**Background**
Households with hard floors and rugs want daily dusting and wiping without lifting a hand. We need a robot vacuum cleaner that also mops. It works with our existing dock, which charges it, fills it with water and empties its dirt. We plan 300,000 a year.

**Goals**
- Turn on the spot between chair legs 400 mm apart, and pass under furniture with 110 mm of room.
- Weigh at most 4.2 kg, so that one hand can carry it.
- Drive at 0.25 m/s or more and cross door sills 18 mm high.
- Suck with 10 kPa. Draw at most 75 W from a 14.4 V pack, and last 45 minutes at that power.
- Sweep dirt from 30 mm beyond its own side.
- Wipe a strip 230 mm wide, yet leave carpet with 8 mm pile dry.
- Hold 150 ml of dirt and 70 ml of water between visits to the dock.
- Find its way in the dark, notice what it touches, and stop at stairs.

**Constraints**
- The dock gives 20 V, 1 A on two sprung contacts 42 mm apart, 32 mm above the floor, behind the robot. Its water nozzle stands 62 mm above the floor, 56 mm to the robot's right of centre. It draws dirt out through the robot's floor intake at 20 kPa, and guides the robot home with an infrared beacon.
- IEC 60335-2-2 applies; any laser must be class 1.
- Factory cost: 130 US dollars at most.
- We are an appliance maker with a tool room, moulding, stamping and assembly lines. Suppliers offer castings, extrusions, machined, sintered and formed parts, rubber, foam, springs, blow moulding, boards, motors, cells and sensors.

The designer's answer:

### What the floor asks of it
At the 4.2 kg limit the robot weighs 41 N. On carpet I allow a fifth of that as drag: 8 N, or 4 N at each of two driven tyres. Bumps are mild: 3.7 kg at 0.3 m/s carries 0.17 J. The hard cases are a stalled wheel, a jammed brush, and a sill that lifts the belly off the wheels.

### A round body that turns in its own width
A square-nosed body sweeps corners well but turns on its diagonal. With its nose half a width ahead of the wheels, it could be only 400/√2 = 283 mm wide to turn within 400 mm. A round body 350 mm across, with its wheels on the centre line, sweeps a circle of about 358 mm, bumper included. I take the round one.

From front to rear come caster, battery, roller, dust bin, blower and two mopping pads. The bin steps over the roller's throat and drops behind it, which keeps the deck at 80.5 mm. A camera would be flatter than a lidar turret, but it needs light. The turret brings the height to 96.6 mm, still under 110. Its cap floats on three springs and works a switch when furniture catches it.

### Keeping the nose down
Blower, pad drives and tank lie behind the axle, and nothing carries the tail when the pads are lifted. A rear caster would run behind the pads and mark the wet floor. The mass limit leaves room for ballast: two steel bars, 42 x 25 x 20 mm and 163 g each, 126.5 mm ahead of the axle. They put the centre of mass 0.326 x 126.5 / 3.71 = 11 mm further forward. I estimate that 10 mm remain ahead of the axle with tank and cloths full; the first samples must be weighed to confirm it.

### Gear cases that serve as wheel arms
Each wheel hangs on a trailing arm and can drop 27 mm. A separate arm beside a gearbox would take width from the roller, so the gear case is the arm: three spur stages lie along its 53.6 mm, with the motor at the pivot.

The ratio is 5 x 4 x 2.67 = 53. At 80 rpm a 72 mm tyre runs at 0.30 m/s. Carpet needs 4 N x 0.036 m = 0.14 N m a wheel; the drive gives 0.28 rated and 0.8 at its peak. At that peak the last mesh carries 0.8/0.0128 = 63 N, about 60 MPa at the tooth root, so its two gears are sintered steel. The stage before carries 21 N, about 28 MPa; acetal yields at about 65, so it will do. Half the weight, 18 N, acts inboard of the axle's ball bearing and loads it with 18 x 25.5/19 = 24 N, which is little for a 685, rated at about 280 N static.

### A roller that follows the floor
Bristles hold hair, so the roller has six rubber vanes. Its housing swings on two pivots and lets it rise 5 mm on carpet. The floating parts weigh about 0.3 kg; 3 N of drag at 20 mm asks for 0.06 N m. A 385 motor through 6.6:1 gives 0.07 at about 1,280 rpm. A rubber bellows joins the moving throat to the bin. The sole unlatches by hand and the roller comes out downward.

The side brush turns at 200 rpm on a bought gearmotor. A drag of 0.3 N at 68 mm needs 0.02 N m, against 0.03 rated.

### Lifting the mop without a lift motor
Dropping the pads at the dock before every rug would cost time. A lift motor for each pad adds two motors and drivers, and the cost aim rules them out. Instead, the pad motor turned backward runs the spindle's cross pin up a cam, which a felt washer holds by friction. The pad rises 11.5 mm: 1.5 of spring travel and 10 of clearance.

A spring presses each pad down with about 2 N. With the pad's weight, say 2.7 N at a mean radius of 46 mm and a friction of 1, wiping takes 0.12 N m; the slipping cam adds about 0.03. The drive gives 0.22 at 200 rpm. Lifting 4 N through 11.5 mm over 136 degrees takes 0.02 N m before friction.

### Air and water shared with the dock
The dock empties the bin through its inlet, so that inlet has no flap. Two sprung air flaps let air sweep the bin. Each covers 165 mm²: the robot's 12 kPa pulls with 2.0 N, the dock's 20 kPa with 3.3 N, so a spring of 2.6 N, midway, separates the two. The blower is a bought 12 kPa unit between foam rings. One of 10 kPa would draw 50 W; 1.2 times the suction takes 1.2^1.5 = 1.31 times the power, 66 W.

The tank has a standpipe instead of a level sensor, again for cost. Surplus water runs through the chassis onto the right pad. One bought pump feeds both pads.

### Pieces for 300,000 a year
At this volume moulds pay for themselves, and most screws form their own threads in plastic bosses. Chassis and shells are PC-ABS; an aluminium die casting of the same walls would weigh more than twice as much. Gear cases and wheel housings are PA6-GF30, which holds pressed bearings and pins. The wheels' first gears, the roller's idler and the pad gears are acetal, the motor pinions PA6, tank and cover PP, the bin clear PC. Gaskets are die-cut foam.

Most walls are 1.6 to 2.5 mm thick, with 0.6 to 1 degree of draft. Where openings cross the parting, hidden edges lean 4 degrees, so that the mould halves shut on slopes and need few slides.

### Pack, leads and senses
Eight 18650 cells give 14.4 V x 5.2 Ah = 75 Wh. A charger of 1 A, which the dock can feed, needs over five hours to fill them. The lidar is a bought class 1 unit. Four cliff sensors look down at the rim, the front pair 148 mm ahead of the axle. The bumper gives 4 mm and works two switches.

Motors and most sensors have their own sockets on the main board. Leads to the rear run in forks on the wheel housings, with slack at the wheel arms and roller. Water hoses stay behind the main board.

### Building and opening it
Caster, floor sensors and weights go into the chassis first, then roller module, wheel modules, the side brush's gearmotor and the pad drives. Blower, tank, main board and lidar follow. The top housing arrives with keys, bin and lid; its key lead is long enough to plug in beforehand. Then come bumper, battery, bottom cover, roller with its sole, side brush and pads. The tank overlaps the right pad drive and must come out before it.

### Check against the brief
- **400 mm gap:** met, 358 mm.
- **110 mm height:** met, 96.6 mm, and still met at 106.6 mm once the deck rises for 150 ml of dirt.
- **4.2 kg:** met, 3.71 kg, of which 0.33 is ballast.
- **Speed:** met, 0.30 m/s.
- **18 mm sill:** to be tested. With the belly on the sill only the arm springs load the tyres, and they weaken as the arms drop. Their pull there must be worked out, and the springs sized to it.
- **10 kPa:** missed while wiping with all drives at their ratings, as the next point shows; otherwise to be tested. A blower rated at 10 kPa would have nothing in hand for leaks in the air path; this one, rated at 12, has 2 kPa, as long as it gets its full power.
- **75 W at 14.4 V:** to be tested. The drives' ratings add up to more, so the controller measures the pack's current and voltage and slows the blower to hold the total to 75 W. On carpet, where the pads rest, blower, roller, wheels, side brush, lidar and obstacle sensor would add up to 66 + 12 + 8 + 1 + 1.2 + 1 = 89 W, before the board. With the others at their ratings, the blower keeps 75 - 23 = 52 W at most and pulls 12 x (52/66)^(2/3) = 10 kPa, with nothing in hand for leaks. With pads and pump at theirs too, it keeps 39 W and pulls 8.4 kPa. That misses 10 kPa: the blower must make it from less power, or the buyer must say whether it has to hold while wiping; no answer is in yet. The suction left on carpet and while wiping must be measured.
- **45 minutes:** met on paper by a new pack, 75 Wh / 75 W = 60 minutes. 45 take 56 Wh, which leaves a quarter for cut-off, cold and age; cycling must show how long that lasts.
- **30 mm beyond the side:** missed. Splayed bristles reach about 68 mm from the brush's axis, so 113.6 + 68 - 175 = 7 mm beyond the side; only diagonally ahead is it about 37 mm. The tufts must grow by 30 - 7 = 23 mm; their drag must be measured, as 0.3 N x 91 mm = 0.027 N m comes close to the 0.03 rated. The roller and the right tyre may catch them, and they will sweep under the right front cliff sensor and the carpet sensor: trials must show that tufts and sensors bear it.
- **230 mm strip:** met, 259 mm, with a 0.8 mm gap between the pads. If the pressed cloths don't close it in trials, they must grow.
- **Dry carpet:** to be tested. Lifted cloths clear 10 mm, only 2 more than the pile, and the tail sinks if the caster rides higher in the pile than the tyres. Dripping, felt wear and the cam's grip are open too.
- **150 ml of dirt:** missed, about 100 ml. About 200 ml are left after filter chamber and flap hoods, but only about half of that lies below the rim of the open inlet; dirt above it may fall back out. The collar round the inlet must rise by about 10 mm, at 5 ml a millimetre, and bin, deck and turret with it; whether the dock still empties the bin over it is to be tested.
- **70 ml of water:** met, about 82 ml.
- **Darkness, touch, stairs:** to be tested going forward. Bumper and cliff sensors cover only the front half, so in reverse the robot feels neither furniture at its tail nor a stair: missed there. The controller lets it back up only along the way it has come since it was last set down, or over the last stretch into the dock; elsewhere the round body turns on the spot. To close the miss, the tail needs cliff sensors and a touch switch.
- **Dock:** contacts and filling hole match its positions, and a receiver behind the rear window looks for the beacon; homing and emptying are to be tested.
- **Standards:** to be tested. The obstacle sensor's structured light has no laser class in the model yet; if a laser makes it, it must be class 1 too.
- **130 dollars:** not costed; the pieces must be priced before release. The cam lift, the standpipe and moulds with few slides serve it.

### Open points
- The model that follows has neither the longer tufts called for under 30 mm nor the higher collar, bin, deck and turret called for under 150 ml, nor cliff sensors and a touch switch at the tail, nor a blower that holds 10 kPa while wiping.
- All these hold up the robot's release. So do trials of the software for power and for backing up, stairs first: a robot that backs off one can hit somebody.

design.py (build123d, millimetres) builds the pieces and their assembly, and ends with product, the parts list, where each made piece names the folder of its shop programs. Its other words: bodies: what moves as one, the first standing still; joins: how the copies of a body hold; joints: a tree, each at 0 in the pose drawn; stops: copies that meet at the end of a range; couples: gears, screws, belts and cables; followers: pushed along until they touch; rolls: how it runs on the floor; springs: their two ends; cables: drawn only; order: each copy with the way it comes from, and how far; show: about six seconds of the product at work; along: threaded on before the wire is fixed; bends: pressed aside as the other moves; limbs: a latch, tab or flap that bends as part of its piece; yearly: how many are made in a year; spec: the ratings, loads, sizes and flows of such a product; drives: what moves each axis. Part 1 of 5:

FILE: design.py
"""Robot vacuum and mop, 350 mm across, with lidar, one rubber roller, one side brush and two lifting pads.

x is the robot's left, -y its front. Heights are measured from the floor on which it works;
the assembly is raised by DROP, with both wheel arms hanging on their lower stops.
"""
import math
from functools import cache

from build123d import *


ADD, CUT, KEEP = Mode.ADD, Mode.SUBTRACT, Mode.INTERSECT
SIDES = (1, -1)  # left, right
O = (0, 0)


def both(*places):
    """Each place on the left, then its mirror image on the right."""
    return [(side * x, y) for x, y in places for side in SIDES]


def polar(r, angle, about=O):
    """The place r from a centre, angle degrees from the front toward the left."""
    return (about[0] + r * math.sin(math.radians(angle)), about[1] - r * math.cos(math.radians(angle)))


# ---- Body
RADIUS = 175
HEIGHT = 96.6
DECK = 80.5
DROP = 27
WALL, THIN = 2.5, 2
DRAFT, SKIN_DRAFT, LEAD_IN = 0.6, 1, 0.4
SHUT_OFF = 4  # lean of hidden edges along which the mould's halves shut on each other
CORNER_R = 0.8  # inside corners between walls
EDGE_R = 5
UNDERSIDE = 11
BASE = 20.5
FLOOR = BASE + WALL
CEILING = DECK - WALL
DECK_R, LEDGE_R, LEDGE, LEDGE_FOOT = 152, 161.5, 77.8, 70
SPLIT_AT, SPLIT_SLOPE = (152.6, 2), 0.7  # the slanted seam between bumper and rear shell
RIM_R, RIM_TOP, TAIL_R, TAIL_TOP, TAIL_END = 164, 62, 172, 28, 92  # chassis walls
RIB, RIB_TOP, RIB_ANGLES = 1.5, 42, (108, 119)
RIBS = [(63, -143, 63, -95.5), (12, -113, 63, -113)]
DISH_R, DISH_FLAT_R = 160.5, 150
COVER_RIBS = [(-72, -97, 72, -97), (-72, -52, 72, -52), (72, -122, 72, -52), (-100, 27, 100, 27)]
GUIDE_NOTCH = (13, 165, 28)  # dock guide at the rear: width, front end, top
# Two steel bars in the nose keep the caster down when the tank is full and the wet pads are lifted
WEIGHT, WEIGHTS = (42, 25, 20), both((28, -126.5))  # flat bar 25 x 20
WEIGHT_SCREW_Y, WEIGHT_PILOT, WEIGHT_CLEAR, WEIGHT_BOSS = 7.5, 2.8, 3.8, 7.2  # for ST3.5, behind the bar's middle

# ---- Thread-forming screws ST2.9 and ST2.2: pilot, clearance hole, boss
PILOT, CLEAR, BOSS = 2.3, 3.2, 6
SMALL_PILOT, SMALL_CLEAR, SMALL_BOSS = 1.75, 2.5, 4.6
HEAD_ROOM = 6.4
FOOT_D, FOOT_SEAT = 10, 30  # hollow feet that stand over the chassis bosses
SHELL_POSTS, SHELL_SEAT = both((74, -135), (157, 35), (128, 102)), 68
COVER_SCREWS, COVER_SEAT = [*both((38, -108), (88, -58), (132, 49)), (0, 40)], 13.4

# ---- Bumper
BUMPER_AT = (0, -3.8)
BUMPER_TRAVEL, BUMPER_SIDE, BUMPER_GAP = 4, 1.3, 8
SEAM = 24.4
FACE_R, BUMPER_WALL = 173.9, 2.3
FLANGE_R, FLANGE_AT = 157, (0, -1.7)
BAND = [(0, 30), (35, 30.2), (60, 31.8), (86, 33), (130, 32.4), (178, 29.8)]  # x and height of the rubbing band's top
RECESS = [(-181, 33), (-168.2, 36.2), (-170.4, 70.6), (-181, 72.6)]  # y and z of the flat round the window
WINDOW_W, WINDOW_H, WINDOW_Z, WINDOW_R, WINDOW_LAP, WINDOW_DRAFT = 62.4, 28, 53.6, 4.5, 2, 5
STRIP_R, STRIP_BASE = 165.5, 20.6
STRIP_SCREW_R, STRIP_ANGLES, STRIP_BOSS, STRIP_BOSS_TOP = 168.3, (28, 55, 90), 4.4, 32
STRIP_SCREWS = both(*(polar(STRIP_SCREW_R, a, BUMPER_AT) for a in STRIP_ANGLES))
GUIDE_PIN, GUIDE_PIN_D, GUIDE_EAR, GUIDE_WALL = (162, -24), 4, 6.6, 2.1
GLIDES, GLIDE_GAP = (90, 148), 0.1  # x of the ribs on which the flange slides over the ledge
GUIDE_TAB_X, BUMPER_STOP = (108, 120), (-34, 34, -171, -150)
BUMPER_SPRING = (63, 29.5, -160, -144)  # x, z, front end, rear end
BUMPER_SPRING_D, BUMPER_WIRE = 6, 0.45
STRIKER, STRIKER_SIZE = (98.2, -134.1, 36.6), (1.7, 6)  # its tip, width and height
SWITCH_ANGLE, SWITCH_R, SWITCH_SEAT = 35.2, 158.5, 33
SWITCH, SWITCH_PITCH, SWITCH_HOLE, SWITCH_PILOT = (12.8, 6.4, 5.8), 6.5, 2, 1.45  # ultra-subminiature switch, D2F pattern
LEVER_AT, LEVER, LEVER_FREE = (-5.8, -3.5), 12.4, 17  # its hinge, length and free angle
WALL_EYE = (-24, 54, 10, 20)  # slot of the wall sensor: y, z, width, height

# ---- Lid, keys, turret
LID_T, LID_GAP, TRAY = 2.2, 0.7, 76
LID_FRONT, LID_NOTCH_R, FINGER_GAP = -42.5, 49.5, 5
LID_EDGE = [(70, LID_FRONT), (100, -39), (121, -29), (131.5, -13), (133.5, 3), (130, 28), (119, 58), (103, 74), (70, 81.8), (0, 84.5)]
HINGE_X, HINGE_Y, HINGE_Z = 59, -55, 73.6
NECK_R, NECK_T, NECK_W, EYE_R, LID_SWING, LID_MAGNET = 14.1, 4.6, 14, 2, 99.8, (0, 76)
FINGER_WELL, FINGER_FLOOR = (-42, 42, 80.5, 89.3), 74.3  # room under the lid's rear edge
HINGE_RIBS = [side * HINGE_X + way * (NECK_W / 2 + 1.6) for side in SIDES for way in SIDES]
KEYS_Y, KEY_PITCH = -124, 30
KEY_BOARD, KEY_BOARD_Z, KEY_SCREWS = (45, -136, -105.5), 71, both((40, -122))  # half width, front, rear
KEY_STEM_END, KEY_FLEX = 74.4, (3, 11)
LIDAR_AT = (0, -56.5)
CAP_R, CAP_FOOT, CAP_DISC_R, POST_W = 36.5, 88, 32.5, 4.2
GUARD_ANGLES, GUARD_TRAVEL, GUARD_SEAT = (0, 120, 240), 0.8, 69
GUARD_WASHER, GUARD_HOLE, GUARD_HOLE_SHIFT, KEEL = (2.4, 9, 0.8), 5.6, 0.2, (3.8, 70.5)
GUARD_RIB, GUARD_RIB_END, PLUNGER_TRAVEL = (39, 40.6), 73, 1.2  # the rib behind the cap's middle, over the second switch
GUARD_BOSS_R, GUARD_PIP = 41.3, (12, -109.5)
GUARD_BOSSES, PLUNGER_AT = [polar(GUARD_BOSS_R, a, LIDAR_AT) for a in GUARD_ANGLES], polar(sum(GUARD_RIB) / 2, 180, LIDAR_AT)
PLUNGER_SCREWS, PLUNGER_SEAT = both((8, -11.7)), 71
HEAD_R, HEAD_TOP, LENS_X, LENS_Z = 29.2, 92.8, 16, 84.3
LIDAR_SEAT, LIDAR_TOP, LIDAR_MOTOR = 61, 74.5, (-44, -72)
LIDAR_SCREWS = [(37, -62), (24, -86), (-20, -88), (-62, -66)]
DOCK_EYE = (6, 166, 72)  # rear window: width, front end, bottom
DOCK_LIP = (1.1, 1.5)  # its lip behind the skirt, which takes the gate: thickness and drop

# ---- Gears: teeth of pinion and wheel, module
FIRST_MESH, SECOND_MESH, AXLE_MESH, PAD_MESH = (10, 50, 0.6), (12, 48, 0.6), (12, 32, 0.8), (12, 78, 0.6)
ROLLER_FIRST, ROLLER_SECOND = (10, 44, 0.8), (16, 24, 0.8)
SHIFT, BACKLASH, PRESSURE_ANGLE = 0.35, 0.2, 20
GEAR_PIN, GEAR_BORE, PIN_LENGTH, GEAR_BUSH = 2, 2.1, 14, (2.04, 4, 8)
FIRST_FACE, FIRST_LENGTH, SECOND_FACE, SECOND_LENGTH = 3.6, 8.4, 4, 8.5
IDLER_FACE, GEAR_WEB = 4.4, 1.9
BLOCK_GATE, GATE_SINK = (4.6, 4.6), 0.5  # the dimple that hides the bearing block's gate
PINION_AT, PINION_LENGTH = 2.3, 4.7


def span(mesh):
    return (mesh[0] + mesh[1]) * mesh[2] / 2


# ---- Motors: can diameter and length, shaft, pitch and thread of the screws, diameter and height of the bearing boss
MOTOR_370, MOTOR_385 = (24.4, 30.8, 2, 17, 3, 6.4, 1.5), (27.7, 37.8, 2.3, 16, 2.5, 10, 2.5)
SHAFT_FLAT = 0.4

# ---- Drive wheels; along an arm, z runs outward from the face on which its motor sits
TRACK, TYRE_R, TYRE_W, HUB_R, TREADS, TREAD_DEPTH = 240, 36, 16, 30.5, 20, 1.8
GEAR_PINS = (span(FIRST_MESH), span(FIRST_MESH) + span(SECOND_MESH))
ARM = GEAR_PINS[1] + span(AXLE_MESH)
ARM_X, ARM_SEAM, ARM_W, ARM_WALL = 129, 9, 17.2, 1.7
PIVOT_Z = 38
ARM_UP = math.degrees(math.asin((PIVOT_Z - TYRE_R) / ARM))
ARM_DOWN = math.degrees(math.asin((PIVOT_Z - TYRE_R + DROP) / ARM))
PIVOT_Y = -ARM * math.cos(math.radians(ARM_UP))
ARM_SCREWS, ARM_LUG_R, ARM_NOSE_R, ARM_END_R = [(5, 14), (46, 15.4)], 3.4, 11.2, 15.8
SLEEVE_D, STUB_D, HORN, HORN_T = 28, 8, 32, 3
HORN_ANGLE = 90 + (ARM_UP + ARM_DOWN) / 2
FIRST_AT, SECOND_AT, AXLE_GEAR_AT, PINS_AT, CLIP_AT = 2.5, 6.4, 10.7, (0.8, 2.7), 2.1
AXLE_D, AXLE_HEAD, AXLE_BEARING = 4.98, (7, 2.5), (5, 11, 5)  # ball bearing 685
AXLE_SEAT, AXLE_FACE, JOURNAL_D, AXLE_BUSH = 4.5, 4.2, 3.96, (4, 7, 2.5)  # the gear's seat, and the outer journal in its bush
WELL_X, WELL_Y, WELL_ROOF = (110.4, 147.4), (-70, 40), 55.25
WHEEL_FEET = [(106.8, -73), (120, 45.7), (153.2, 10)]
SPRING_X, ANCHOR, WHEEL_SPRING_D = ARM_X + ARM_SEAM + HORN_T / 2, (24, 69), 7
DROP_SWITCH, DROP_PRESSED = (146, -38.9), 13.6  # its place, and how far the hanging arm turns its lever
CLIP_GROOVE = (4, 0.75)  # diameter and width, for DIN 6799
FORKS, FORK_Z, FORK_GAP, PRONG = (-26, 20), (59, 75.7), 4.5, 1.4  # y of the forks that hold the leads beside a wheel

# ---- Caster
CASTER_AT, CASTER_WELL_R, CASTER_ROOF, CASTER_TOP = (0, -134), 24.5, 33, 44
CASTER_R, CASTER_W, CASTER_RIM_R, CASTER_AXLE_D, TRAIL = 13.5, 22.6, 10.2, 3, 10
CHEEK, CHEEK_FOOT, STEM_D, STEM_SEAT = (11.8, 15.5), 5, 5, 27
HOOD_LIP = 21.5
CASTER_AXLE_LENGTH, SEAT_NECK = 28, 2.7  # the axle snaps into a blind seat in each cheek
SEAT_SLIT, SLIT_TOP = 1.6, 20.5  # the slit that lets the seats open: its width at the axle and its top
SKID = (7, 6)  # radius and height of the bowl's foot, which leads the wheel over a sill

# ---- Main roller
ROLLER_Y, ROLLER_R, ROLLER_X, VANES, VANE_TWIST = -20.5, 19, (-86.5, 79.5), 6, 60
VANE_R = ROLLER_R + 0.8  # the vanes reach under the floor's level, so that the roller rests on it
TUNNEL_R, TUNNEL_END, GEAR_FACE, TUNNEL_RIM = 20.5, -94, 81, 9
MOUTH = (-89, 80, -35, -4)
SOLE, SOLE_FRONT, SOLE_REAR, SOLE_X = 3, -45.4, 20, 106
SOLE_LIP = 8.2  # where the sole's ramp begins; floated up, it lies above the underside, so that no sill catches on it
LATCHES, FRONT_HOOKS, SCRAPER_STUDS, CATCH = (-48, 39), (-67, 62), (-68, -29, 18, 58), 14.5
LATCH_WINDOW, LATCH_Y, LATCH_T, LATCH_GAP, LATCH_TOP, LATCH_BARB = (20, 8), (9.1, 17.5), 1.5, 3, 22, 0.8  # the window's width and front edge
LATCH_SLOT, LATCH_PLAY = LATCH_Y[0] - 0.4, 0.15  # the front edge of a latch's slot, and the play of the latched cover toward it
THROAT, THROAT_TOP = (-33, 24, 6, 18), 40
FLOAT_X, FLOAT_Y, FLOAT_Z, FLOAT_PIN, FLOAT_SWING = 77, -72, 27, 6, 6
CAP_X, CAP_SCREW_Y = 81.5, -79
CASE_SCREWS = [(-21.7, 11.6), (17.4, 17.4), (29.5, -4.5)]  # about the roller's axis
GEAR_COVER_SCREWS, GEAR_CASE_DEPTH = [(-15.2, 33), (17.6, 33.5), (17.4, -3)], 19
IDLER_AT = (4.2, math.sqrt(span(ROLLER_SECOND) ** 2 - 4.2 ** 2))
ROLLER_MOTOR_AT = (0, IDLER_AT[1] + math.sqrt(span(ROLLER_FIRST) ** 2 - IDLER_AT[0] ** 2))
ROLLER_BEARING, SQUARE, CORE_D, BLOCK, BLOCK_X = (12, 21, 5), 7, 22, 14, (-98.5, -89)  # ball bearing 6801

# ---- Side brush; roots and tips of the tufts about its axis
BRUSH_AT, BRUSH_HUB_R, BRUSH_HEX = (-113.6, -93), 15, 7
BRUSH_ARMS = [((11.5, -5), (13.5, -21), (5.6, -35), (-15.8, -56.2, -22.2)), ((-1, -13), (-13.5, -19.5), (-26, -19), (-57.4, -10, -22.4))]
TUFT_Z, TUFT_D, TUFT_GRIP = 7.2, 2.4, 2.2
BRUSH_MOTOR_AT, BRUSH_SCREWS = (-90, -105), [(-108, -114), (-95, -84.5), (-73, -111)]

# ---- Pads; in a drive, x runs outward from the pad's axis
PADS, PAD_R, CLOTH_T, PAD_HUB_R, PAD_BAY_R = both((65, 93)), 64.6, 6, 18, 68
PAD_PRESS, PAD_CLEAR = 1.5, 10  # the floor pushes a pad up on its spring; lifted, it clears the floor
PAD_LIFT = PAD_PRESS + PAD_CLEAR
PAD_PIN_X, PAD_PIN_Z = span(PAD_MESH), FLOOR + 0.9
PAD_MOTOR_X = PAD_PIN_X + span(FIRST_MESH)
PAD_SCREWS, PAD_CASE_TOP, PAD_GEAR_Z = [(-20, 22), (-20, -22), (38, 20.5), (38, -20.5)], 37, 27.6
PAD_BEARING, PAD_BEARING_Z, PAD_HEX, SPINDLE_D, STEM = (15, 24, 5), 22, 6, 11, 6.4  # sealed ball bearing 6802
PAD_SPRING, CROSS_PIN_Z, CAM_R = (30, 50), 55, (7.6, 10.5)
CAM_ANGLES, CAM_REST, CAM_TURN = (12, 148, 164), 8, 148  # foot and top of the ramp, stop
CAM_BASE, SHIM = PAD_CASE_TOP + 2 * THIN, (21.5, 25.6, 0.5)  # the cam stands on its felt washer; a steel shim lies under the drag spring
PIN_ROLLER, PIN_ROLLER_AT = (2.04, 5, 3.5), 3.3  # rollers on the cross pin
CAP_SEAT, CAP_TOP, CAP_SCREWS = 43.5, 72.5, [(0, 19), (0, -19)]
PAD_MAGNET, KEEPER_Z = (4, 3), 24
NOZZLES = both((92, 67))

# ---- Bin, blower, water
BIN_PLAN = [(46, -1), (60, 10), (100, 10), (100, 45), (85, 60)]
BIN_TOP, BIN_STEP, BIN_SHELF, BIN_BASE, BIN_GAP, BIN_EASE = 75.5, 26.5, 51.5, 26, 0.5, 1.5
BIN_CORNER_R = THIN / 2
BIN_FOAM, BIN_RIM, BIN_SEAL_W = 2, 74.2, 3.2  # the cover's gasket is squeezed by a third
BIN_LATCH_X, BIN_LATCH_W, BIN_LATCH_T, BIN_LEDGE, BIN_BARB, BIN_BARB_W = (32, 55), 12, 1.3, (1.4, 64.5), 0.7, 6  # in front and behind; the ledge's reach and underside
LIP_GAP, LIP_PRESS = 1.5, 0.45  # between the bin and the well's shelf, and how far the bin bends the bellows' lip
WELL_SHELF = BIN_SHELF - LIP_GAP
FILTER, FILTER_Y, FILTER_FRAME = (110, 10, 39.5), 48, 3.2
FILTER_Z, BIN_SENSOR_AT = BIN_RIM - FILTER[2], (-18, 64.8)
FILTER_FOAM, FILTER_GAP = 2.5, 1.85
AIR_INLET, FLAPS, FLAP_T, FLAP_LIFT = (24, 7), both((78, 20)), 1.4, 4
FLAP_SEAT, FLAP_OUTLET, FLAP_BLADE = 68, 36, (3.6, 1.8)
RING_FOAM, RING_GAP = 3, 2.1
BLOWER_AT, BLOWER_R, BLOWER_Z, OUTLET = (0, 116), 31, (FLOOR + RING_GAP, 51), (125, 145, 28, 48)
HOOD_X, HOOD_Y, HOOD_TOP, LEAD_NOTCH_Y = 35.5, (62.2, 151.5), BLOWER_Z[1] + RING_GAP + THIN, 85
HOOD_POSTS, HOOD_FEET = both((29.3, 74)), [(-28.7, 146.2), (83.6, 131)]
DUCT_X, DUCT_TOP, GASKET = 26.2, 72, 4
MUFFLER = [(HOOD_X - THIN, 121), (80, 121), (80, 147), (HOOD_X - THIN, 164.5)]
TANK_PLAN, TANK_TOP, TANK_COVER_T = [(-37, 109), (-37, 153), (-71, 153), (-110, 128), (-110, 109)], 72, 1.6
TANK_WALL, TANK_STEP, TANK_SHELF = 1.6, 121, 48.5  # ahead of its step, the tank lies over the right pad drive
TANK_SCREWS, REFILL, TANK_DIP = [(-45, 158.5), (-115, 119)], (-56, 62), (-88, 130)
OVERFLOW_AT, OVERFLOW_D, OVERFLOW_TOP, REFILL_D, REFILL_END = (-58, 130), (5.6, 8.8), 70, 8.8, 164
PUMP_AT, PUMP_SCREWS = (-138, 68), [(-148, 55), (-128, 81)]
PUMP_PORTS, PUMP_PORT_Z, PUMP_TOP = [polar(10.3, a, PUMP_AT) for a in (60, 105, 170)], 47, 66

# ---- Electrics
BATTERY, BATTERY_Y, BATTERY_Z, BAY_TOP = (135, 38, 38), -74.3, 14.3, 54.5
ALCOVE, ALCOVE_TOP = (-33, 33, -107, -90), 44  # room for the pack's lead, and for finger and thumb beside its plug
CONNECTOR, CONNECTOR_AT, CONNECTOR_Z, CONNECTOR_SCREW = (12, 7), (12, -101.5), (24, 50), (22.5, -101.5)
BOARD_PLAN, BOARD_Z, BOARD_T = [(68, -92.5), (68, -58), (104, -58), (104, -112), (90, -126), (66, -126), (66, -140)], 60, 1.6
BOARD_SCREWS, BOARD_HOLE, BOARD_CORNER = both((54, -132), (46, -102), (94, -76)), 2.7, 2
SOCKET_PAIRS = {("left wheel", "right wheel"): (92.5, -63), ("left pad", "right pad"): (76, -63), ("roller", "pump"): (73.5, -71), ("contacts", "bin sensor"): (97, -85),
                ("dock sensor", "wall sensor"): (97, -92.5), ("left side cliff", "right side cliff"): (97, -99.5), ("speaker", "side brush"): (97, -106.5),
                ("left bumper", "right bumper"): (86, -121), ("left front cliff", "right front cliff"): (60, -122), ("keys", "obstacle sensor"): (59, -114)}
SOCKETS = {name: place for names, left in SOCKET_PAIRS.items() for name, place in zip(names, both(left))}  # one for each unit: JST PH, XH, VH and ZH, and Molex PicoBlade
SOCKETS |= {"battery": (76.7, -87), "blower": (-80, -84), "lidar": (-62, -98), "carpet sensor": (-73, -122)}
KEY_SOCKET, GUARD_SOCKET = (40.5, -112), (-30, -110)  # JST SH
RADIO_AT, ANTENNA, ANTENNA_ANGLE, ANTENNA_Z = (-25, -126), (15, 8, 0.3), -20.3, 52
RIBBON, FAN_LEAD, PACK_LEAD, HOSE, BEND_RATIO, TERMINAL_PITCH = 1.2, 1.4, 1.8, 3, 3.4, 3.2
PLUG_TOP, PLUG_PITCH, LANES, CHANNEL_X = BOARD_Z + BOARD_T + 6, 2.5, (72, 73.5, 75), 106.4
CLIFFS = [(156, 18.3), (157.5, 63.7)]  # radius and angle from the front
CLIFF, CLIFF_EAR, EAR_SEAT = (14, 6.4), 10.5, 29
CARPET_AT, CARPET_D, CARPET_EAR = (-36, -129), 16, (-45, -119)
CAMERA_SCREWS, CAMERA_SEAT = both((35, -143)), 50
WALL_SENSOR_SCREW, WALL_SENSOR_SEAT = (-155.5, -10), 44
DOCK_SENSOR_SCREW, DOCK_SENSOR_SEAT = (0, 159), 67
SPEAKER_AT, SPEAKER_SCREWS = (106, -99), [(119, -86), (93, -112)]
GRILLE = [(100.5, -94), *(polar(4.6, a, (100.5, -94)) for a in range(0, 360, 60))]
CONTACT_ANGLE, CONTACT_R, CONTACT_SCREW_R, CONTACT_Z = 7, 174, 164, (24, 40)
CONTACT_W, CONTACT_T, CONTACT_BEND = 12, 0.4, 1


# ---------------------------------------------------------------- sketches
def rect(x0, x1, y0, y1, r=0):
    with BuildSketch() as s:
        with Locations(((x0 + x1) / 2, (y0 + y1) / 2)):
            RectangleRounded(abs(x1 - x0), abs(y1 - y0), r) if r else Rectangle(abs(x1 - x0), abs(y1 - y0))
    return s.sketch


def oblong(w, h, r=0, at=O):
    return rect(at[0] - w / 2, at[0] + w / 2, at[1] - h / 2, at[1] + h / 2, r)


def discs(d, *places):
    with BuildSketch() as s:
        with Locations(*(places or [O])):
            Circle(d / 2)
    return s.sketch


def polygon(points, r=0):
    """A polygon; r rounds all corners, a third number in a point rounds that one."""
    area = sum(a[0] * b[1] - a[1] * b[0] for a, b in zip(points, [*points[1:], points[0]]))
    with BuildSketch() as s:
        Polygon(*[p[:2] for p in (points if area > 0 else points[::-1])], align=None)
        for p in points:
            if radius := (p[2] if len(p) > 2 else r):
                fillet(s.vertices().sort_by_distance((*p[:2], 0))[0], radius)
    return s.sketch


def symmetric(half, r=0):
    return polygon([*half, *((-p[0], *p[1:]) for p in half[::-1])], r)


def hexagon(across):
    with BuildSketch() as s:
        RegularPolygon(across / 2, 6, major_radius=False)
    return s.sketch


def hull(*circles):
    """The outline that wraps circles (x, y, r), given counter-clockwise."""
    pairs = list(zip(circles, [*circles[1:], circles[0]]))
    ways = [math.atan2(b[1] - a[1], b[0] - a[0]) - math.acos((a[2] - b[2]) / math.dist(a[:2], b[:2])) for a, b in pairs]
    with BuildSketch() as s:
        with BuildLine():
            for k, (a, b) in enumerate(pairs):
                CenterArc(a[:2], a[2], math.degrees(ways[k - 1]), math.degrees((ways[k] - ways[k - 1]) % math.tau))
                Line(*[(x + r * math.cos(ways[k]), y + r * math.sin(ways[k])) for x, y, r in (a, b)])
        make_face()
    return s.sketch


def slot(a, b, w):
    return hull((*a, w / 2), (*b, w / 2))


def grown(outline, by):
    with BuildSketch() as s:
        add(outline)
        offset(amount=by, kind=Kind.INTERSECTION)
    return s.sketch


def union(outlines):
    return Sketch() + list(outlines)


def radial(outline, r, angle, about=O):
    """An outline moved out to polar(r, angle), its -y pointing outward."""
    return Pos(*polar(r, angle, about)) * Rot(0, 0, angle) * outline


def teeth(mesh, wheel):
    """Involute teeth of the pinion or the wheel of a mesh, one tooth on +x; the pinion takes the profile shift."""
    count, module, shift = mesh[wheel], mesh[2], -SHIFT if wheel else SHIFT
    alpha, pitch = math.radians(PRESSURE_ANGLE), count * module / 2
    base, tip, root = pitch * math.cos(alpha), pitch + module * (shift + (1 if wheel else 0.9)), pitch + module * (shift - 1.25)
    involute = lambda a: math.tan(a) - a
    half = lambda r: (math.pi / 2 + 2 * shift * math.tan(alpha) - BACKLASH / 2) / count + involute(alpha) - involute(math.acos(min(base / r, 1)))
    start = max(base, root)
    flank = (start, (start + tip) / 2, tip)
    at = lambda r, k, way: (r * math.cos(math.tau * k / count + way * half(r)), r * math.sin(math.tau * k / count + way * half(r)))
    edges = []
    for k in range(count):
        edges += [Edge.make_three_point_arc(*[at(r, k, way) for r in flank]) for way in SIDES]
        edges += [Edge.make_line(at(tip, k, -1), at(tip, k, 1)), Edge.make_line(at(root, k, 1), at(root, k + 1, -1))]
        edges += [Edge.make_line(at(root, k, way), at(start, k, way)) for way in SIDES if start > root]
    face = Face(Wire(edges))
    return Sketch([face if face.normal_at().Z > 0 else -face])


def d_shape(d):
    return discs(d) & rect(-d, d / 2 - SHAFT_FLAT, -d, d)


# ---------------------------------------------------------------- features
def prism(outline, base, tip, mode=ADD, angle=DRAFT, on=Plane.XY, r=0):
    """Extrudes an outline from base to tip; it narrows toward the tip by the draft angle, and r rounds the tip's edge."""
    start = on.offset(base)
    way = start.z_dir * math.copysign(1, tip - base)
    solids = []
    for face in outline.faces():
        with BuildPart() as feature:
            extrude(start * face, abs(tip - base), dir=way)
            if angle:
                draft(feature.faces().filter_by(lambda f: abs(f.normal_at().dot(way)) < 0.5), Plane(start.origin, z_dir=way), angle)
            if r:
                fillet(feature.faces().sort_by(Axis(start.origin, way))[-1].edges(), r)
        solids.append(feature.part)
    add(solids, mode=mode)


def plate(outline, base, tip, mode=ADD, on=Plane.XY):
    """Extrudes without draft: thin plates, seats and bought parts."""
    prism(outline, base, tip, mode, 0, on)


def pegs(places, d, base, tip, mode=ADD, angle=DRAFT):
    prism(discs(d, *places), base, tip, mode, angle)


def holes(places, d, base, tip):
    pegs(places, d, base, tip, CUT, 0)


def lead_ins(places, d, mouth, way, size=LEAD_IN):
    """Chamfers at the mouths of holes that run up (way 1) or down (-1) from there."""
    pegs(places, d + 2 * size, mouth, mouth + way * size, CUT, 45)


def turned(profile, mode=ADD, at=O):
    """Revolves a profile of (radius, height) or (radius, height, corner radius) about a vertical axis."""
    with BuildPart() as feature:
        revolve(Plane.XZ * polygon(profile), Axis.Z)
    add(Pos(*at) * Rot(0, 0, 90) * feature.part, mode=mode)


def inside_corners(part, *heights):
    """The edges along which two faces meet in a sharp inside corner: all of them, or the level ones at these heights."""
    sides = {}
    for face in part.faces():
        for edge in face.edges():
            sides.setdefault(edge, []).append((face.normal_at(edge @ 0.5), edge % 0.5))
    corners = [edge for edge, ((normal, way), *others) in sides.items() if others and normal.cross(way).dot(others[0][0]) > 0.5]
    return ShapeList(edge for edge in corners if not heights or any(all(abs((edge @ t).Z - z) < 0.01 for t in (0, 0.5, 1)) for z in heights))


def flared(d, length, angle=DRAFT):
    """The size at the root of a drafted feature that measures d at its tip."""
    return d + 2 * length * math.tan(math.radians(angle))


def bosses(places, base, top, small=False, depth=None):
    """Screw bosses with their blind pilot holes."""
    pegs(places, flared(SMALL_BOSS if small else BOSS, abs(top - base)), base, top)
    pegs(places, SMALL_PILOT if small else PILOT, top, top - math.copysign(depth or (6 if small else 8.3), top - base), CUT)


def posts(places, top, small=False):
    """Tall screw bosses on the chassis floor, cored from below."""
    d, depth = (6, 6.8) if small else (6.6, 8.3)
    pegs(places, flared(d, top - FLOOR), FLOOR, top)
    pegs(places, flared(d - 2.6, top - FLOOR), BASE, top - depth - 1.5, CUT)
    pegs(places, SMALL_PILOT if small else PILOT, top, top - depth, CUT)


def feet(places):
    """Hollow feet that stand over chassis bosses."""
    pegs(places, FOOT_D, FLOOR, FOOT_SEAT + THIN)
    pegs(places, BOSS + 0.6, FLOOR, FOOT_SEAT, CUT)
    holes(places, CLEAR, FOOT_SEAT, FOOT_SEAT + THIN)


def notch(centre, r, open_to):
    """A round-ended notch in a wall, with draft toward its open end."""
    return hull((*centre, r), (centre[0], open_to, r + abs(open_to - centre[1]) * math.tan(math.radians(2))))


def mirrored(piece, about=Plane.YZ):
    with BuildPart() as p:
        add(mirror(piece, about, mode=Mode.PRIVATE))
    return p.part


# ---------------------------------------------------------------- shells
def behind(shift):
    """All that lies behind the slanted seam, moved rearward by shift."""
    x, y = SPLIT_AT
    return symmetric([(x - 12, y + shift - 12 * SPLIT_SLOPE), (x + 40, y + shift + 40 * SPLIT_SLOPE), (x + 40, 200)])


def lean(height, angle=SKIN_DRAFT):
    return height * math.tan(math.radians(angle))


def lid_outline(grow=0, longer=0):
    """The lid's outline without its notch, grown all round and stretched to the rear."""
    edge = [(x, y + longer * min(max(y - 58, 0) / 22, 1)) for x, y in LID_EDGE]
    ways = [Vector(1, 0), *((Vector(b) - Vector(a)).normalized() for a, b in zip(edge, edge[2:])), Vector(-1, 0)]
    points = [(x + grow * way.Y, y - grow * way.X) for (x, y), way in zip(edge, ways)]
    with BuildSketch() as s:
        with BuildLine():
            Spline(*points, tangents=[(1, 0), (-1, 0)])
            mirror(about=Plane.YZ)
            Line(*both(points[0]))
        make_face()
    return s.sketch


def lid_bay(grow=0):
    return lid_outline(LID_GAP + grow, FINGER_GAP) - discs(2 * (LID_NOTCH_R - LID_GAP - grow), LIDAR_AT)


def key_outline(grow=0):
    with BuildSketch() as s:
        with BuildLine():
            front = ThreePointArc((-34, -4.5), (0, -9), (34, -4.5))
            Polyline(front @ 1, (29.5, 9), (-29.5, 9), front @ 0)
        make_face()
        fillet(s.vertices(), 4)
    return Pos(0, KEYS_Y) * (grown(s.sketch, grow) if grow else s.sketch)


def bin_form(grow, top, mode=ADD, sink=0, ease=0, r=0):
    """The bin's stepped form, grown by so much: deep behind the roller, shallow over its throat; ease chamfers the step, r rounds it."""
    plan = grown(symmetric(BIN_PLAN, 5), grow + lean(top - BIN_TOP))
    with BuildPart() as form:
        prism(plan, top, BIN_BASE - grow, angle=SKIN_DRAFT)
        step, shelf = BIN_STEP - grow, BIN_SHELF - grow - sink
        corner = [(step + lean(ease), shelf - ease), (step - ease, shelf)] if ease else [(step, shelf, r)]
        plate(polygon([(-20, 0), (step + lean(BIN_SHELF), 0), *corner, (-20, shelf)]), -120, 120, CUT, Plane.YZ)
    add(form.part, mode=mode)


BIN_LATCHES = [Pos(side * x, y) * Rot(0, 0, turn) for x, y, turn in zip(BIN_LATCH_X, (BIN_PLAN[0][1], BIN_PLAN[-1][1]), (180, 0)) for side in SIDES]


def at_latches(w, start, end, r=0):
    """A rectangle at each latch of the bin, from start to end outside its wall."""
    return union(place * rect(-w / 2, w / 2, start, end, r) for place in BIN_LATCHES)


def contact_pads(w, inner, outer):
    return union(radial(rect(-w / 2, w / 2, 0, inner - outer), inner, 180 + side * CONTACT_ANGLE) for side in SIDES)


def float_up(y, z):
    """Where a point of the roller housing lies when it has floated fully up."""
    moved = Vector(0, y - FLOAT_Y, z - FLOAT_Z).rotate(Axis.X, FLOAT_SWING)
    return (FLOAT_Y + moved.Y, FLOAT_Z + moved.Z)


def make_top_housing():
    """Deck, rear skirt, tray under the lid and the bin's well."""
    top_r, inner = RADIUS - lean(DECK - BASE), RADIUS - WALL
    well = BIN_GAP + THIN
    eased = lambda r, z: [(r, z - CORNER_R), (r - CORNER_R, z)]  # a chamfer in the corner under a step
    with BuildPart() as room:
        turned([(0, BASE), (inner, BASE), (top_r - WALL, CEILING, EDGE_R - WALL), (0, CEILING)])
        prism(behind(3), BASE, CEILING, KEEP)
        turned([(0, BASE), (RIM_R + 0.4 + lean(LEDGE_FOOT - BASE, SHUT_OFF), BASE), (RIM_R + 0.4, LEDGE_FOOT), (LEDGE_R - THIN, LEDGE_FOOT), *eased(LEDGE_R - THIN - 0.1, LEDGE - 2.3),
                (DECK_R - WALL, LEDGE - 2.3), *eased(DECK_R - WALL - 0.1, CEILING), (0, CEILING)])
    with BuildPart() as p:
        turned([(0, BASE), (RADIUS, BASE), (top_r, DECK, EDGE_R), (0, DECK)])
        prism(behind(0), BASE, DECK, KEEP)
        turned([(0, LEDGE_FOOT), (LEDGE_R, LEDGE_FOOT), (LEDGE_R - 0.15, LEDGE), (DECK_R, LEDGE), (DECK_R - 0.1, DECK - 0.7), (DECK_R - 0.8, DECK), (0, DECK)])
        add(room.part, mode=CUT)
        plate(lid_bay(WALL), CEILING + 0.5, TRAY)
        plate(lid_bay(), DECK, CEILING, CUT)
        prism(grown(rect(*FINGER_WELL, 2), THIN), TRAY, FINGER_FLOOR - THIN)
        prism(rect(*FINGER_WELL, 2), CEILING, FINGER_FLOOR, CUT)
        # the bin's well, with pockets for its latches, the throat, air slots, the way to the duct, seats against the gasket's push and a lead-in
        bin_form(well, TRAY, sink=LIP_GAP - BIN_GAP, r=CORNER_R)
        fillet([edge for edge in inside_corners(p.part, TRAY) if (edge @ 0.5).Y < FINGER_WELL[2] - 2 * THIN], CORNER_R)
        prism(at_latches(BIN_LATCH_W + 2 + 2 * THIN, 1, 4.8 + THIN), TRAY, BIN_LEDGE[1] - 5.5 - THIN)
        bin_form(BIN_GAP, CEILING + 1, CUT, LIP_GAP - BIN_GAP, BIN_EASE)
        fillet(inside_corners(p.part, BIN_BASE - BIN_GAP, WELL_SHELF), CORNER_R)
        prism(at_latches(BIN_LATCH_W + 2, -1, 4.8), CEILING, BIN_LEDGE[1] - 5.5, CUT)
        plate(grown(rect(*THROAT, 3), 3.8), BIN_SHELF, WELL_SHELF - 3, CUT)
        plate(union(oblong(3, AIR_INLET[1], 1, (x + dx, y)) for x, y in FLAPS for dx in range(-9, 10, 6)), BIN_SHELF, WELL_SHELF - 3, CUT)
        prism(oblong(2 * DUCT_X + 2, 5, 0, (0, BIN_PLAN[-1][1] + 2)), DUCT_TOP + 1, BASE, CUT, -SHUT_OFF)
        plate(discs(8, *both((70, 44))), BIN_BASE - BIN_GAP, BIN_BASE)
        prism(union(oblong(3, 1.5, 0, at) for at in both((75, BIN_PLAN[1][1] - 0.3))), WELL_SHELF, CEILING - 1, angle=SKIN_DRAFT)
        prism(grown(symmetric(BIN_PLAN, 5), BIN_GAP + BIN_EASE), CEILING, CEILING - BIN_EASE - 0.7, CUT, 45)
        # hinge slots, the ribs that carry the hinge pins, and the seat of the lid's magnet
        slots = lambda front, rear: union(rect(side * (HINGE_X - NECK_W / 2 - 0.6), side * (HINGE_X + NECK_W / 2 + 0.6), front, rear) for side in SIDES)
        plate(slots(LID_FRONT - LID_GAP, LID_FRONT + 22), CEILING + 0.5, TRAY - 1, CUT)
        plate(slots(LID_FRONT - 6, LID_FRONT), TRAY - 1, CEILING, CUT)
        prism(union(oblong(2.4, 7, 0, (x, HINGE_Y)) for x in HINGE_RIBS), CEILING, HINGE_Z - 1.1)
        for side in SIDES:
            plate(notch((HINGE_Y, HINGE_Z), 1.1, HINGE_Z - 3), side * (HINGE_X - NECK_W), side * (HINGE_X + NECK_W), CUT, Plane.YZ)
        pegs([LID_MAGNET], 9.4, TRAY, CEILING - 4.5)
        holes([LID_MAGNET], 6.15, CEILING, CEILING - 3)
        # upper stop of the floating roller
        stop_y, stop_z = float_up(ROLLER_Y, ROLLER_R)
        prism(oblong(2.2, 12, 0, (-75, stop_y)), TRAY, stop_z + TUNNEL_R + THIN)
        holes([LIDAR_AT], 2 * CAP_R + 2, DECK, CEILING)
        plate(key_outline(0.2), DECK, CEILING, CUT)
        bosses(SHELL_POSTS, CEILING - 0.3, SHELL_SEAT)
        pegs(SHELL_POSTS[2:], flared(BOSS, 10), CEILING, CEILING - 0.3)
        bosses(GUARD_BOSSES, CEILING, GUARD_SEAT, small=True, depth=7)
        bosses(PLUNGER_SCREWS, CEILING, PLUNGER_SEAT, small=True)
        bosses(KEY_SCREWS, CEILING, KEY_BOARD_Z + BOARD_T, small=True)
        # rear: dock window and guide, contact windows, exhaust vents, refill hole
        prism(rect(-DOCK_EYE[0] / 2, DOCK_EYE[0] / 2, DOCK_EYE[1], RADIUS + 5), DECK, DOCK_EYE[2], CUT)
        prism(rect(-GUIDE_NOTCH[0] / 2, GUIDE_NOTCH[0] / 2, GUIDE_NOTCH[1], RADIUS + 5), BASE, GUIDE_NOTCH[2], CUT)
        prism(contact_pads(CONTACT_W + 1.6, RADIUS - 8, RADIUS + 3), BASE, CONTACT_Z[1] + 0.5, CUT)
        vents = union(oblong(32, 2.6, 1.2, (56, z)) for z in range(33, 60, 5))
        prism(vents + discs(9, REFILL), -RADIUS, -145, CUT, 1, Plane.XZ)
    return p.part


def make_lid():
    """The lid over the bin, with two swan necks that reach forward under the deck."""
    inner, outer, half = NECK_R, NECK_R + NECK_T, NECK_T / 2
    bow = (discs(2 * outer) & rect(-half, outer, -outer, 0)) + rect(inner - 1, outer, 0, DECK - 1 - HINGE_Z) - discs(2 * inner)
    neck = Pos(HINGE_Y, HINGE_Z) * (bow + symmetric([(half, -inner - 1), (half, EYE_R, EYE_R)]))
    with BuildPart() as p:
        loft([Plane.XY.offset(DECK) * lid_outline(), Plane.XY.offset(DECK - LID_T) * lid_outline(-0.8, 0.72)])
        pegs([LIDAR_AT], 2 * LID_NOTCH_R + 1.6, DECK - LID_T, DECK, CUT, 20)
        for side in SIDES:
            prism(neck, side * (HINGE_X - NECK_W / 2), side * (HINGE_X + NECK_W / 2), on=Plane.YZ)
            # the neck's root is cored from the side, so that the top doesn't sink over it
            plate(rect(HINGE_Y + inner + 0.4, HINGE_Y + outer - 1.3, HINGE_Z + 0.6, DECK - LID_T), side * (HINGE_X - NECK_W / 2 + 1.3), side * (HINGE_X + NECK_W), CUT, Plane.YZ)
        plate(discs(GEAR_PIN - 0.05, (HINGE_Y, HINGE_Z)), -RADIUS, RADIUS, CUT, Plane.YZ)
    return p.part


def facet_plane():
    """The flat of the bumper's recess at the window's middle, looking forward."""
    (y0, z0), (y1, z1) = RECESS[1:3]
    return Plane((0, y0 + (y1 - y0) * (WINDOW_Z - z0) / (z1 - z0), WINDOW_Z), x_dir=(1, 0, 0), z_dir=(0, z0 - z1, y1 - y0))


def make_bumper():
    top_r, inner = FACE_R - lean(DECK - SEAM), FACE_R - BUMPER_WALL
    recess = lambda r: polygon([RECESS[0], (*RECESS[1], r), (*RECESS[2], r), RECESS[3]])
    with BuildSketch() as band_side:
        with BuildLine():
            wave = Spline(*[(-x, z) for x, z in BAND[:0:-1]], *BAND)
            Polyline(wave @ 1, (BAND[-1][0], BASE), (-BAND[-1][0], BASE), wave @ 0)
        make_face()
    with BuildPart() as band:
        turned([(inner, SEAM), (RADIUS, SEAM), (RADIUS - lean(12), SEAM + 12), (inner, SEAM + 12)], at=BUMPER_AT)
        plate(band_side.sketch, -200, 200, KEEP, Plane.XZ)
    inside = [(inner, SEAM), (top_r - BUMPER_WALL, CEILING + 0.1, EDGE_R - BUMPER_WALL), (FLANGE_R - 4, CEILING + 0.7)]
    with BuildPart() as room:
        # behind its widest place the inside runs straight on, so that one slide forms it
        revolve(Plane.XZ.offset(-BUMPER_AT[1]) * polygon([(0, SEAM), *inside, (0, CEILING + 0.7)]), Axis(BUMPER_AT, (0, 0, -1)), 180)
        plate(symmetric(inside), -BUMPER_AT[1], -RADIUS, on=Plane.XZ)
        plate(grown(recess(3), BUMPER_WALL), -80, 80, CUT, Plane.YZ)
        # short bosses for the strip on thin webs, strikers for the switches, and glides under the flange
        boss = discs(flared(STRIP_BOSS, STRIP_BOSS_TOP - SEAM)) + rect(-0.75, 0.75, 0, -8)
        prism(union(radial(boss, STRIP_SCREW_R, side * angle, BUMPER_AT) for angle in STRIP_ANGLES for side in SIDES), STRIP_BOSS_TOP, SEAM, CUT)
        x, y, z = STRIKER
        prism(union(oblong(*STRIKER_SIZE, 0, at) for at in both((x, z))), 16 - y, -y, CUT, on=Plane.XZ)
        plate(union(oblong(1.2, RADIUS, 0, (side * x, -RADIUS / 2)) for x in GLIDES for side in SIDES), LEDGE + GLIDE_GAP, CEILING + 1, CUT)
    with BuildPart() as p:
        turned([(0, SEAM), (FACE_R, SEAM), (top_r, DECK, EDGE_R), (0, DECK)], at=BUMPER_AT)
        plate(recess(8), -80, 80, CUT, Plane.YZ)
        add(band.part)
        add(room.part, mode=CUT)
        pegs([FLANGE_AT], 2 * FLANGE_R, DECK, LEDGE, CUT, SKIN_DRAFT)
        prism(behind(-BUMPER_GAP), DECK, SEAM, CUT)
        prism(oblong(WINDOW_W + 0.3, WINDOW_H + 0.3, WINDOW_R), 0, 3, CUT, -8, facet_plane())
        prism(oblong(WINDOW_W - 2 * WINDOW_LAP, WINDOW_H - 2 * WINDOW_LAP, WINDOW_R - WINDOW_LAP), 0, -4, CUT, WINDOW_DRAFT, facet_plane())
        y, z, w, h = WALL_EYE
        prism(oblong(w, h, 2, (y, z)), -RADIUS, -160, CUT, 5, Plane.YZ)
        holes(STRIP_SCREWS, SMALL_PILOT, SEAM, SEAM + 6)
        # seats of the springs, with spigots that grip their end coils
        x, z, front, _ = BUMPER_SPRING
        prism(discs(BUMPER_SPRING_D + 1, *both((x, z))), 164.8, -front, on=Plane.XZ)
        prism(discs(BUMPER_SPRING_D - 2 * BUMPER_WIRE + 0.06, *both((x, z))), -front, -front - 3, on=Plane.XZ)
        prism(discs(2.6, *both((x, z))), -front - 3, 163, CUT, on=Plane.XZ)
    return p.part


def make_bumper_strip():
    """Closes the bumper from below and rides under the chassis' tabs; its two pins run in closed slots."""
    x, y = GUIDE_PIN
    with BuildPart() as p:
        turned([(STRIP_R, SEAM), (STRIP_R + 0.1, STRIP_BASE), (RADIUS - 3.4, STRIP_BASE), (RADIUS - 1.5, SEAM - 1.2), (RADIUS - 0.2, SEAM)], at=BUMPER_AT)
        prism(behind(-BUMPER_GAP - 0.6), STRIP_BASE, SEAM, CUT)
        pegs(STRIP_SCREWS, 4.6, STRIP_BASE, SEAM - THIN, CUT)
        holes(STRIP_SCREWS, SMALL_CLEAR, STRIP_BASE, SEAM)
        # ears and pins
        prism(union(slot((side * x, y), (side * (x + 4), y), GUIDE_EAR) for side in SIDES), SEAM, SEAM - 3)
        for place in both(GUIDE_PIN):
            turned([(0, SEAM), (GUIDE_PIN_D / 2, SEAM), (GUIDE_PIN_D / 2, SEAM + 2.4), (GUIDE_PIN_D / 2 - 0.6, SEAM + 3), (0, SEAM + 3)], at=place)
    return p.part


def make_front_window():
    """Infrared-clear pane in a bevelled frame; z points forward from the bumper's flat."""
    with BuildPart() as p:
        prism(oblong(WINDOW_W, WINDOW_H, WINDOW_R), 0, 1.6, angle=12)
        prism(oblong(WINDOW_W - 2 * WINDOW_LAP - 0.2, WINDOW_H - 2 * WINDOW_LAP - 0.2, WINDOW_R - WINDOW_LAP), 0, -2, angle=WINDOW_DRAFT)
        prism(oblong(WINDOW_W - 2.4, WINDOW_H - 2.4, 3.4), 1.6, 0.6, CUT, 55)
        prism(oblong(WINDOW_W - 7.4, WINDOW_H - 7.4, 1.2), -2, -1, CUT, 5)
    return p.part


def make_dock_window():
    """Infrared-clear corner in the rear edge; z runs across the robot."""
    w, front, foot = DOCK_EYE
    rear = RADIUS - lean(DECK - BASE)
    inside, (t, drop) = rear - WALL, DOCK_LIP
    lip = [(inside, foot - drop), (inside - t, foot - drop), (inside - t, foot), (inside, foot + t)]
    section = polygon([(front + 0.15, DECK), (rear, DECK, EDGE_R), (rear + 0.1, foot), (rear - WALL, foot), *lip, (rear - WALL, CEILING, EDGE_R - WALL), (front + 0.15, CEILING)])
    with BuildPart() as p:
        for side in SIDES:
            prism(section, 0, side * (w / 2 - 0.15))
    return p.part

def make_turret_guard():
    """Cap on three posts; its flange floats on springs under the deck. A knock from the front rocks it onto the rear switch, one from behind or above presses the front one."""
    top, foot = HEIGHT - 0.4, CEILING - THIN
    edge = lambda z: CAP_R + lean(CAP_FOOT - z, 2)
    with BuildPart() as post:
        half = POST_W / 2
        plate(symmetric([(half - 0.1, foot), (half + 0.1, CAP_FOOT, 2), (half + 2.2, CAP_FOOT), (half + 2.4, top)]), CAP_R - 6, CAP_R + 6, on=Plane.XZ)
    with BuildPart() as legs:
        turned([(CAP_R - 4.4, top - 1), (CAP_R - 4.1, foot), (edge(foot), foot), (edge(CAP_FOOT), CAP_FOOT), (CAP_R - 1, top - 2)], at=LIDAR_AT)
        add([Pos(*LIDAR_AT) * Rot(0, 0, angle) * post.part for angle in GUARD_ANGLES], mode=KEEP)
    with BuildPart() as keel:  # ties a post to its sleeve
        prism(rect(-KEEL[0] / 2, KEEL[0] / 2, 4 - CAP_R, -GUARD_BOSS_R), foot, KEEL[1])
        plate(polygon([(3.5 - CAP_R, foot), (-CAP_R, KEEL[1]), (-GUARD_BOSS_R, KEEL[1]), (-GUARD_BOSS_R, foot)]), -KEEL[0], KEEL[0], KEEP, Plane.YZ)
    with BuildPart() as p:
        turned([(0, HEIGHT), (CAP_DISC_R - 0.4, HEIGHT), (CAP_DISC_R, top), (edge(top), top, 3), (CAP_R, CAP_FOOT), (CAP_R - 2.2, CAP_FOOT),
                (edge(top) - 2.2, top - 1.9, 1), (0, top - 1.9)], at=LIDAR_AT)
        add(legs.part)
        # flange, with sleeves round the springs that stop on their washers
        sleeve = GUARD_WASHER[1] + 0.4
        lobes = discs(sleeve, *GUARD_BOSSES) + slot(GUARD_BOSSES[0], GUARD_PIP, 5) + union(radial(oblong(3.6, 4), CAP_R + 2, a, LIDAR_AT) for a in GUARD_ANGLES)
        eyes = discs(GUARD_HOLE, *(polar(GUARD_BOSS_R - GUARD_HOLE_SHIFT, a, LIDAR_AT) for a in GUARD_ANGLES))  # only the boss that faces a knock takes it, so the others slide freely
        plate(discs(2 * CAP_R + 10, LIDAR_AT) - discs(2 * CAP_R + 2.4, LIDAR_AT) + lobes - eyes, foot, CEILING)
        pegs(GUARD_BOSSES, sleeve, foot, GUARD_SEAT + GUARD_TRAVEL, angle=SKIN_DRAFT)
        add([Pos(*LIDAR_AT) * Rot(0, 0, angle) * keel.part for angle in GUARD_ANGLES])
        prism((discs(2 * GUARD_RIB[1], LIDAR_AT) - discs(2 * GUARD_RIB[0], LIDAR_AT)) & rect(-CAP_R, CAP_R, GUARD_BOSSES[1][1], 0), foot, GUARD_RIB_END)
        pegs(GUARD_BOSSES, 7.2, GUARD_SEAT + GUARD_TRAVEL, foot, CUT, SKIN_DRAFT)
        pegs([GUARD_PIP], 3, foot, KEY_STEM_END)
    return p.part


def make_key_panel():
    """One thin skin for both keys: it stands on the key board at its middle, and either half flexes onto its switch."""
    with BuildPart() as p:
        plate(key_outline(1.8), CEILING - 1.4, CEILING)
        prism(key_outline(), CEILING, DECK, angle=1)
        prism(key_outline(-1.3), CEILING - 1.4, DECK - 1.2, CUT, 1)
        prism(union(rect(side * KEY_FLEX[0], side * KEY_FLEX[1], KEYS_Y - 15, KEYS_Y + 15) for side in SIDES), CEILING - 1.4, DECK - 1.2, CUT)  # only the skin is left to flex
        pegs(both((KEY_PITCH / 2, KEYS_Y)), 2.6, DECK - 1.2, KEY_STEM_END)
        prism(oblong(1.4, 12, 0, (0, KEYS_Y)), DECK - 1.2, KEY_BOARD_Z + BOARD_T)
    return p.part


def cliff_windows(w, h, r=0):
    return union(radial(oblong(w, h, r), out, side * angle) for out, angle in CLIFFS for side in SIDES)


def cliff_place(out, angle, side):
    """A cliff sensor's place; its ear points along the rim toward the front."""
    return Pos(*polar(out, side * angle)) * Rot(0, 0, side * angle + 90 + side * 90)


CLIFF_PLACES = [cliff_place(*cliff, side) for cliff in CLIFFS for side in SIDES]
CLIFF_SCREWS = [tuple((place * Pos(CLIFF_EAR, 0)).position)[:2] for place in CLIFF_PLACES]


def sole_outline():
    x, rear = SOLE_X, SOLE_REAR
    return polygon([(-x, -39), (10 - x, SOLE_FRONT), (x, SOLE_FRONT), (x, rear - 3), (84, rear - 3), (81, rear), (-90, rear), (-93, rear - 3), (-x, rear - 3)], 2.2)


def roller_opening():
    return polygon([(-SOLE_X - 0.6, -39.6), (9.6 - SOLE_X, SOLE_FRONT - 1), (SOLE_X + 0.6, SOLE_FRONT - 1), (SOLE_X + 0.6, SOLE_REAR + 2.2), (-SOLE_X - 0.6, SOLE_REAR + 2.2)], 2)


def make_bottom_cover():
    """The front underside: a shallow dish that ends at the two pad bays."""
    cusp = PADS[0][1] - math.sqrt((PAD_BAY_R + 22) ** 2 - PADS[0][0] ** 2)

    def pad_bays(grow):
        return discs(2 * (PAD_BAY_R + grow), *PADS) + rect(-200, 200, 80 - grow, 200) + (rect(-16, 16, cusp + 15, 90) - discs(2 * (22 - grow), (0, cusp)))

    def hollows(grow):
        prism(pad_bays(grow + 0.5), UNDERSIDE, BASE, CUT, 3)
        turned([(0, UNDERSIDE - 1), (39 + 3 * grow, UNDERSIDE - 1), (19 + grow, 17 + grow), (0, 17 + grow)], CUT, BRUSH_AT)
        prism(cliff_windows(23 + 2 * grow, 12 + 2 * grow, 3 + grow), UNDERSIDE, BASE, CUT, 14)
        pegs([CASTER_AT], 2 * (CASTER_WELL_R + 0.3 + grow), UNDERSIDE, BASE, CUT, 2)
        pegs([CARPET_AT], CARPET_D + 1.6 + 2 * grow, UNDERSIDE, BASE, CUT, 3)
        pegs(COVER_SCREWS, HEAD_ROOM + 2 * grow, UNDERSIDE, COVER_SEAT + grow, CUT, 3)

    with BuildPart() as room:
        turned([(0, UNDERSIDE + WALL), (DISH_FLAT_R - 1, UNDERSIDE + WALL, 7.5), (DISH_R - 3.4, BASE), (0, BASE)])
        plate(oblong(BATTERY[0] + 2, BATTERY[1] + 1, 2, (0, BATTERY_Y)), UNDERSIDE + WALL, UNDERSIDE + THIN)
        ribs = union(rect(x0 - RIB / 2, x1 + RIB / 2, y0 - RIB / 2, y1 + RIB / 2) for x0, y0, x1, y1 in COVER_RIBS)
        prism(ribs + ribs.mirror(Plane.YZ), UNDERSIDE + WALL, BASE, CUT)
        hollows(THIN)
    with BuildPart() as p:
        turned([(0, UNDERSIDE), (DISH_FLAT_R, UNDERSIDE, 10), (DISH_R, BASE - 0.8), (DISH_R, BASE), (0, BASE)])
        hollows(0)
        add(room.part, mode=CUT)
        wheel = polygon([(WELL_X[0], -46), (ARM_X - 1, -46, 1), (ARM_X - 1, -50, 1), (WELL_X[1], -56, 1.5), (WELL_X[1], 18), (133, 18), (133, WELL_Y[1] - 2), (WELL_X[0], WELL_Y[1] - 2)], 3)
        prism(wheel + wheel.mirror(Plane.YZ) + roller_opening() + discs(2 * BRUSH_HUB_R + 3, BRUSH_AT), UNDERSIDE, BASE, CUT)
        holes(COVER_SCREWS, CLEAR, UNDERSIDE, BASE)
        holes(GRILLE, 2.5, UNDERSIDE, BASE)
    return p.part


def arm_stop_y():
    """The edge of the chassis floor on which a hanging arm's lug stops."""
    lug = Vector(0, ARM_SCREWS[0][0], -ARM_SCREWS[0][1]).rotate(Axis.X, -ARM_DOWN)
    return PIVOT_Y + lug.Y - math.sqrt(ARM_LUG_R ** 2 - (PIVOT_Z + lug.Z - FLOOR) ** 2)


def in_pad_drives(places):
    return [(x + side * u, y + side * v) for (x, y), side in zip(PADS, SIDES) for u, v in places]


SWITCH_SCREWS, SWITCH_PEGS = (both(polar(way * SWITCH_PITCH / 2, SWITCH_ANGLE + 90, polar(SWITCH_R, SWITCH_ANGLE))) for way in SIDES)
DROP_SCREW, DROP_PEG = ((DROP_SWITCH[0] + way * SWITCH_PITCH / 2, DROP_SWITCH[1]) for way in SIDES)
CONTACT_SCREWS = both(polar(CONTACT_SCREW_R, 180 - CONTACT_ANGLE))
WEIGHT_SCREWS, WEIGHT_SEAT = [(x, y + WEIGHT_SCREW_Y) for x, y in WEIGHTS], CASTER_ROOF + 2.2
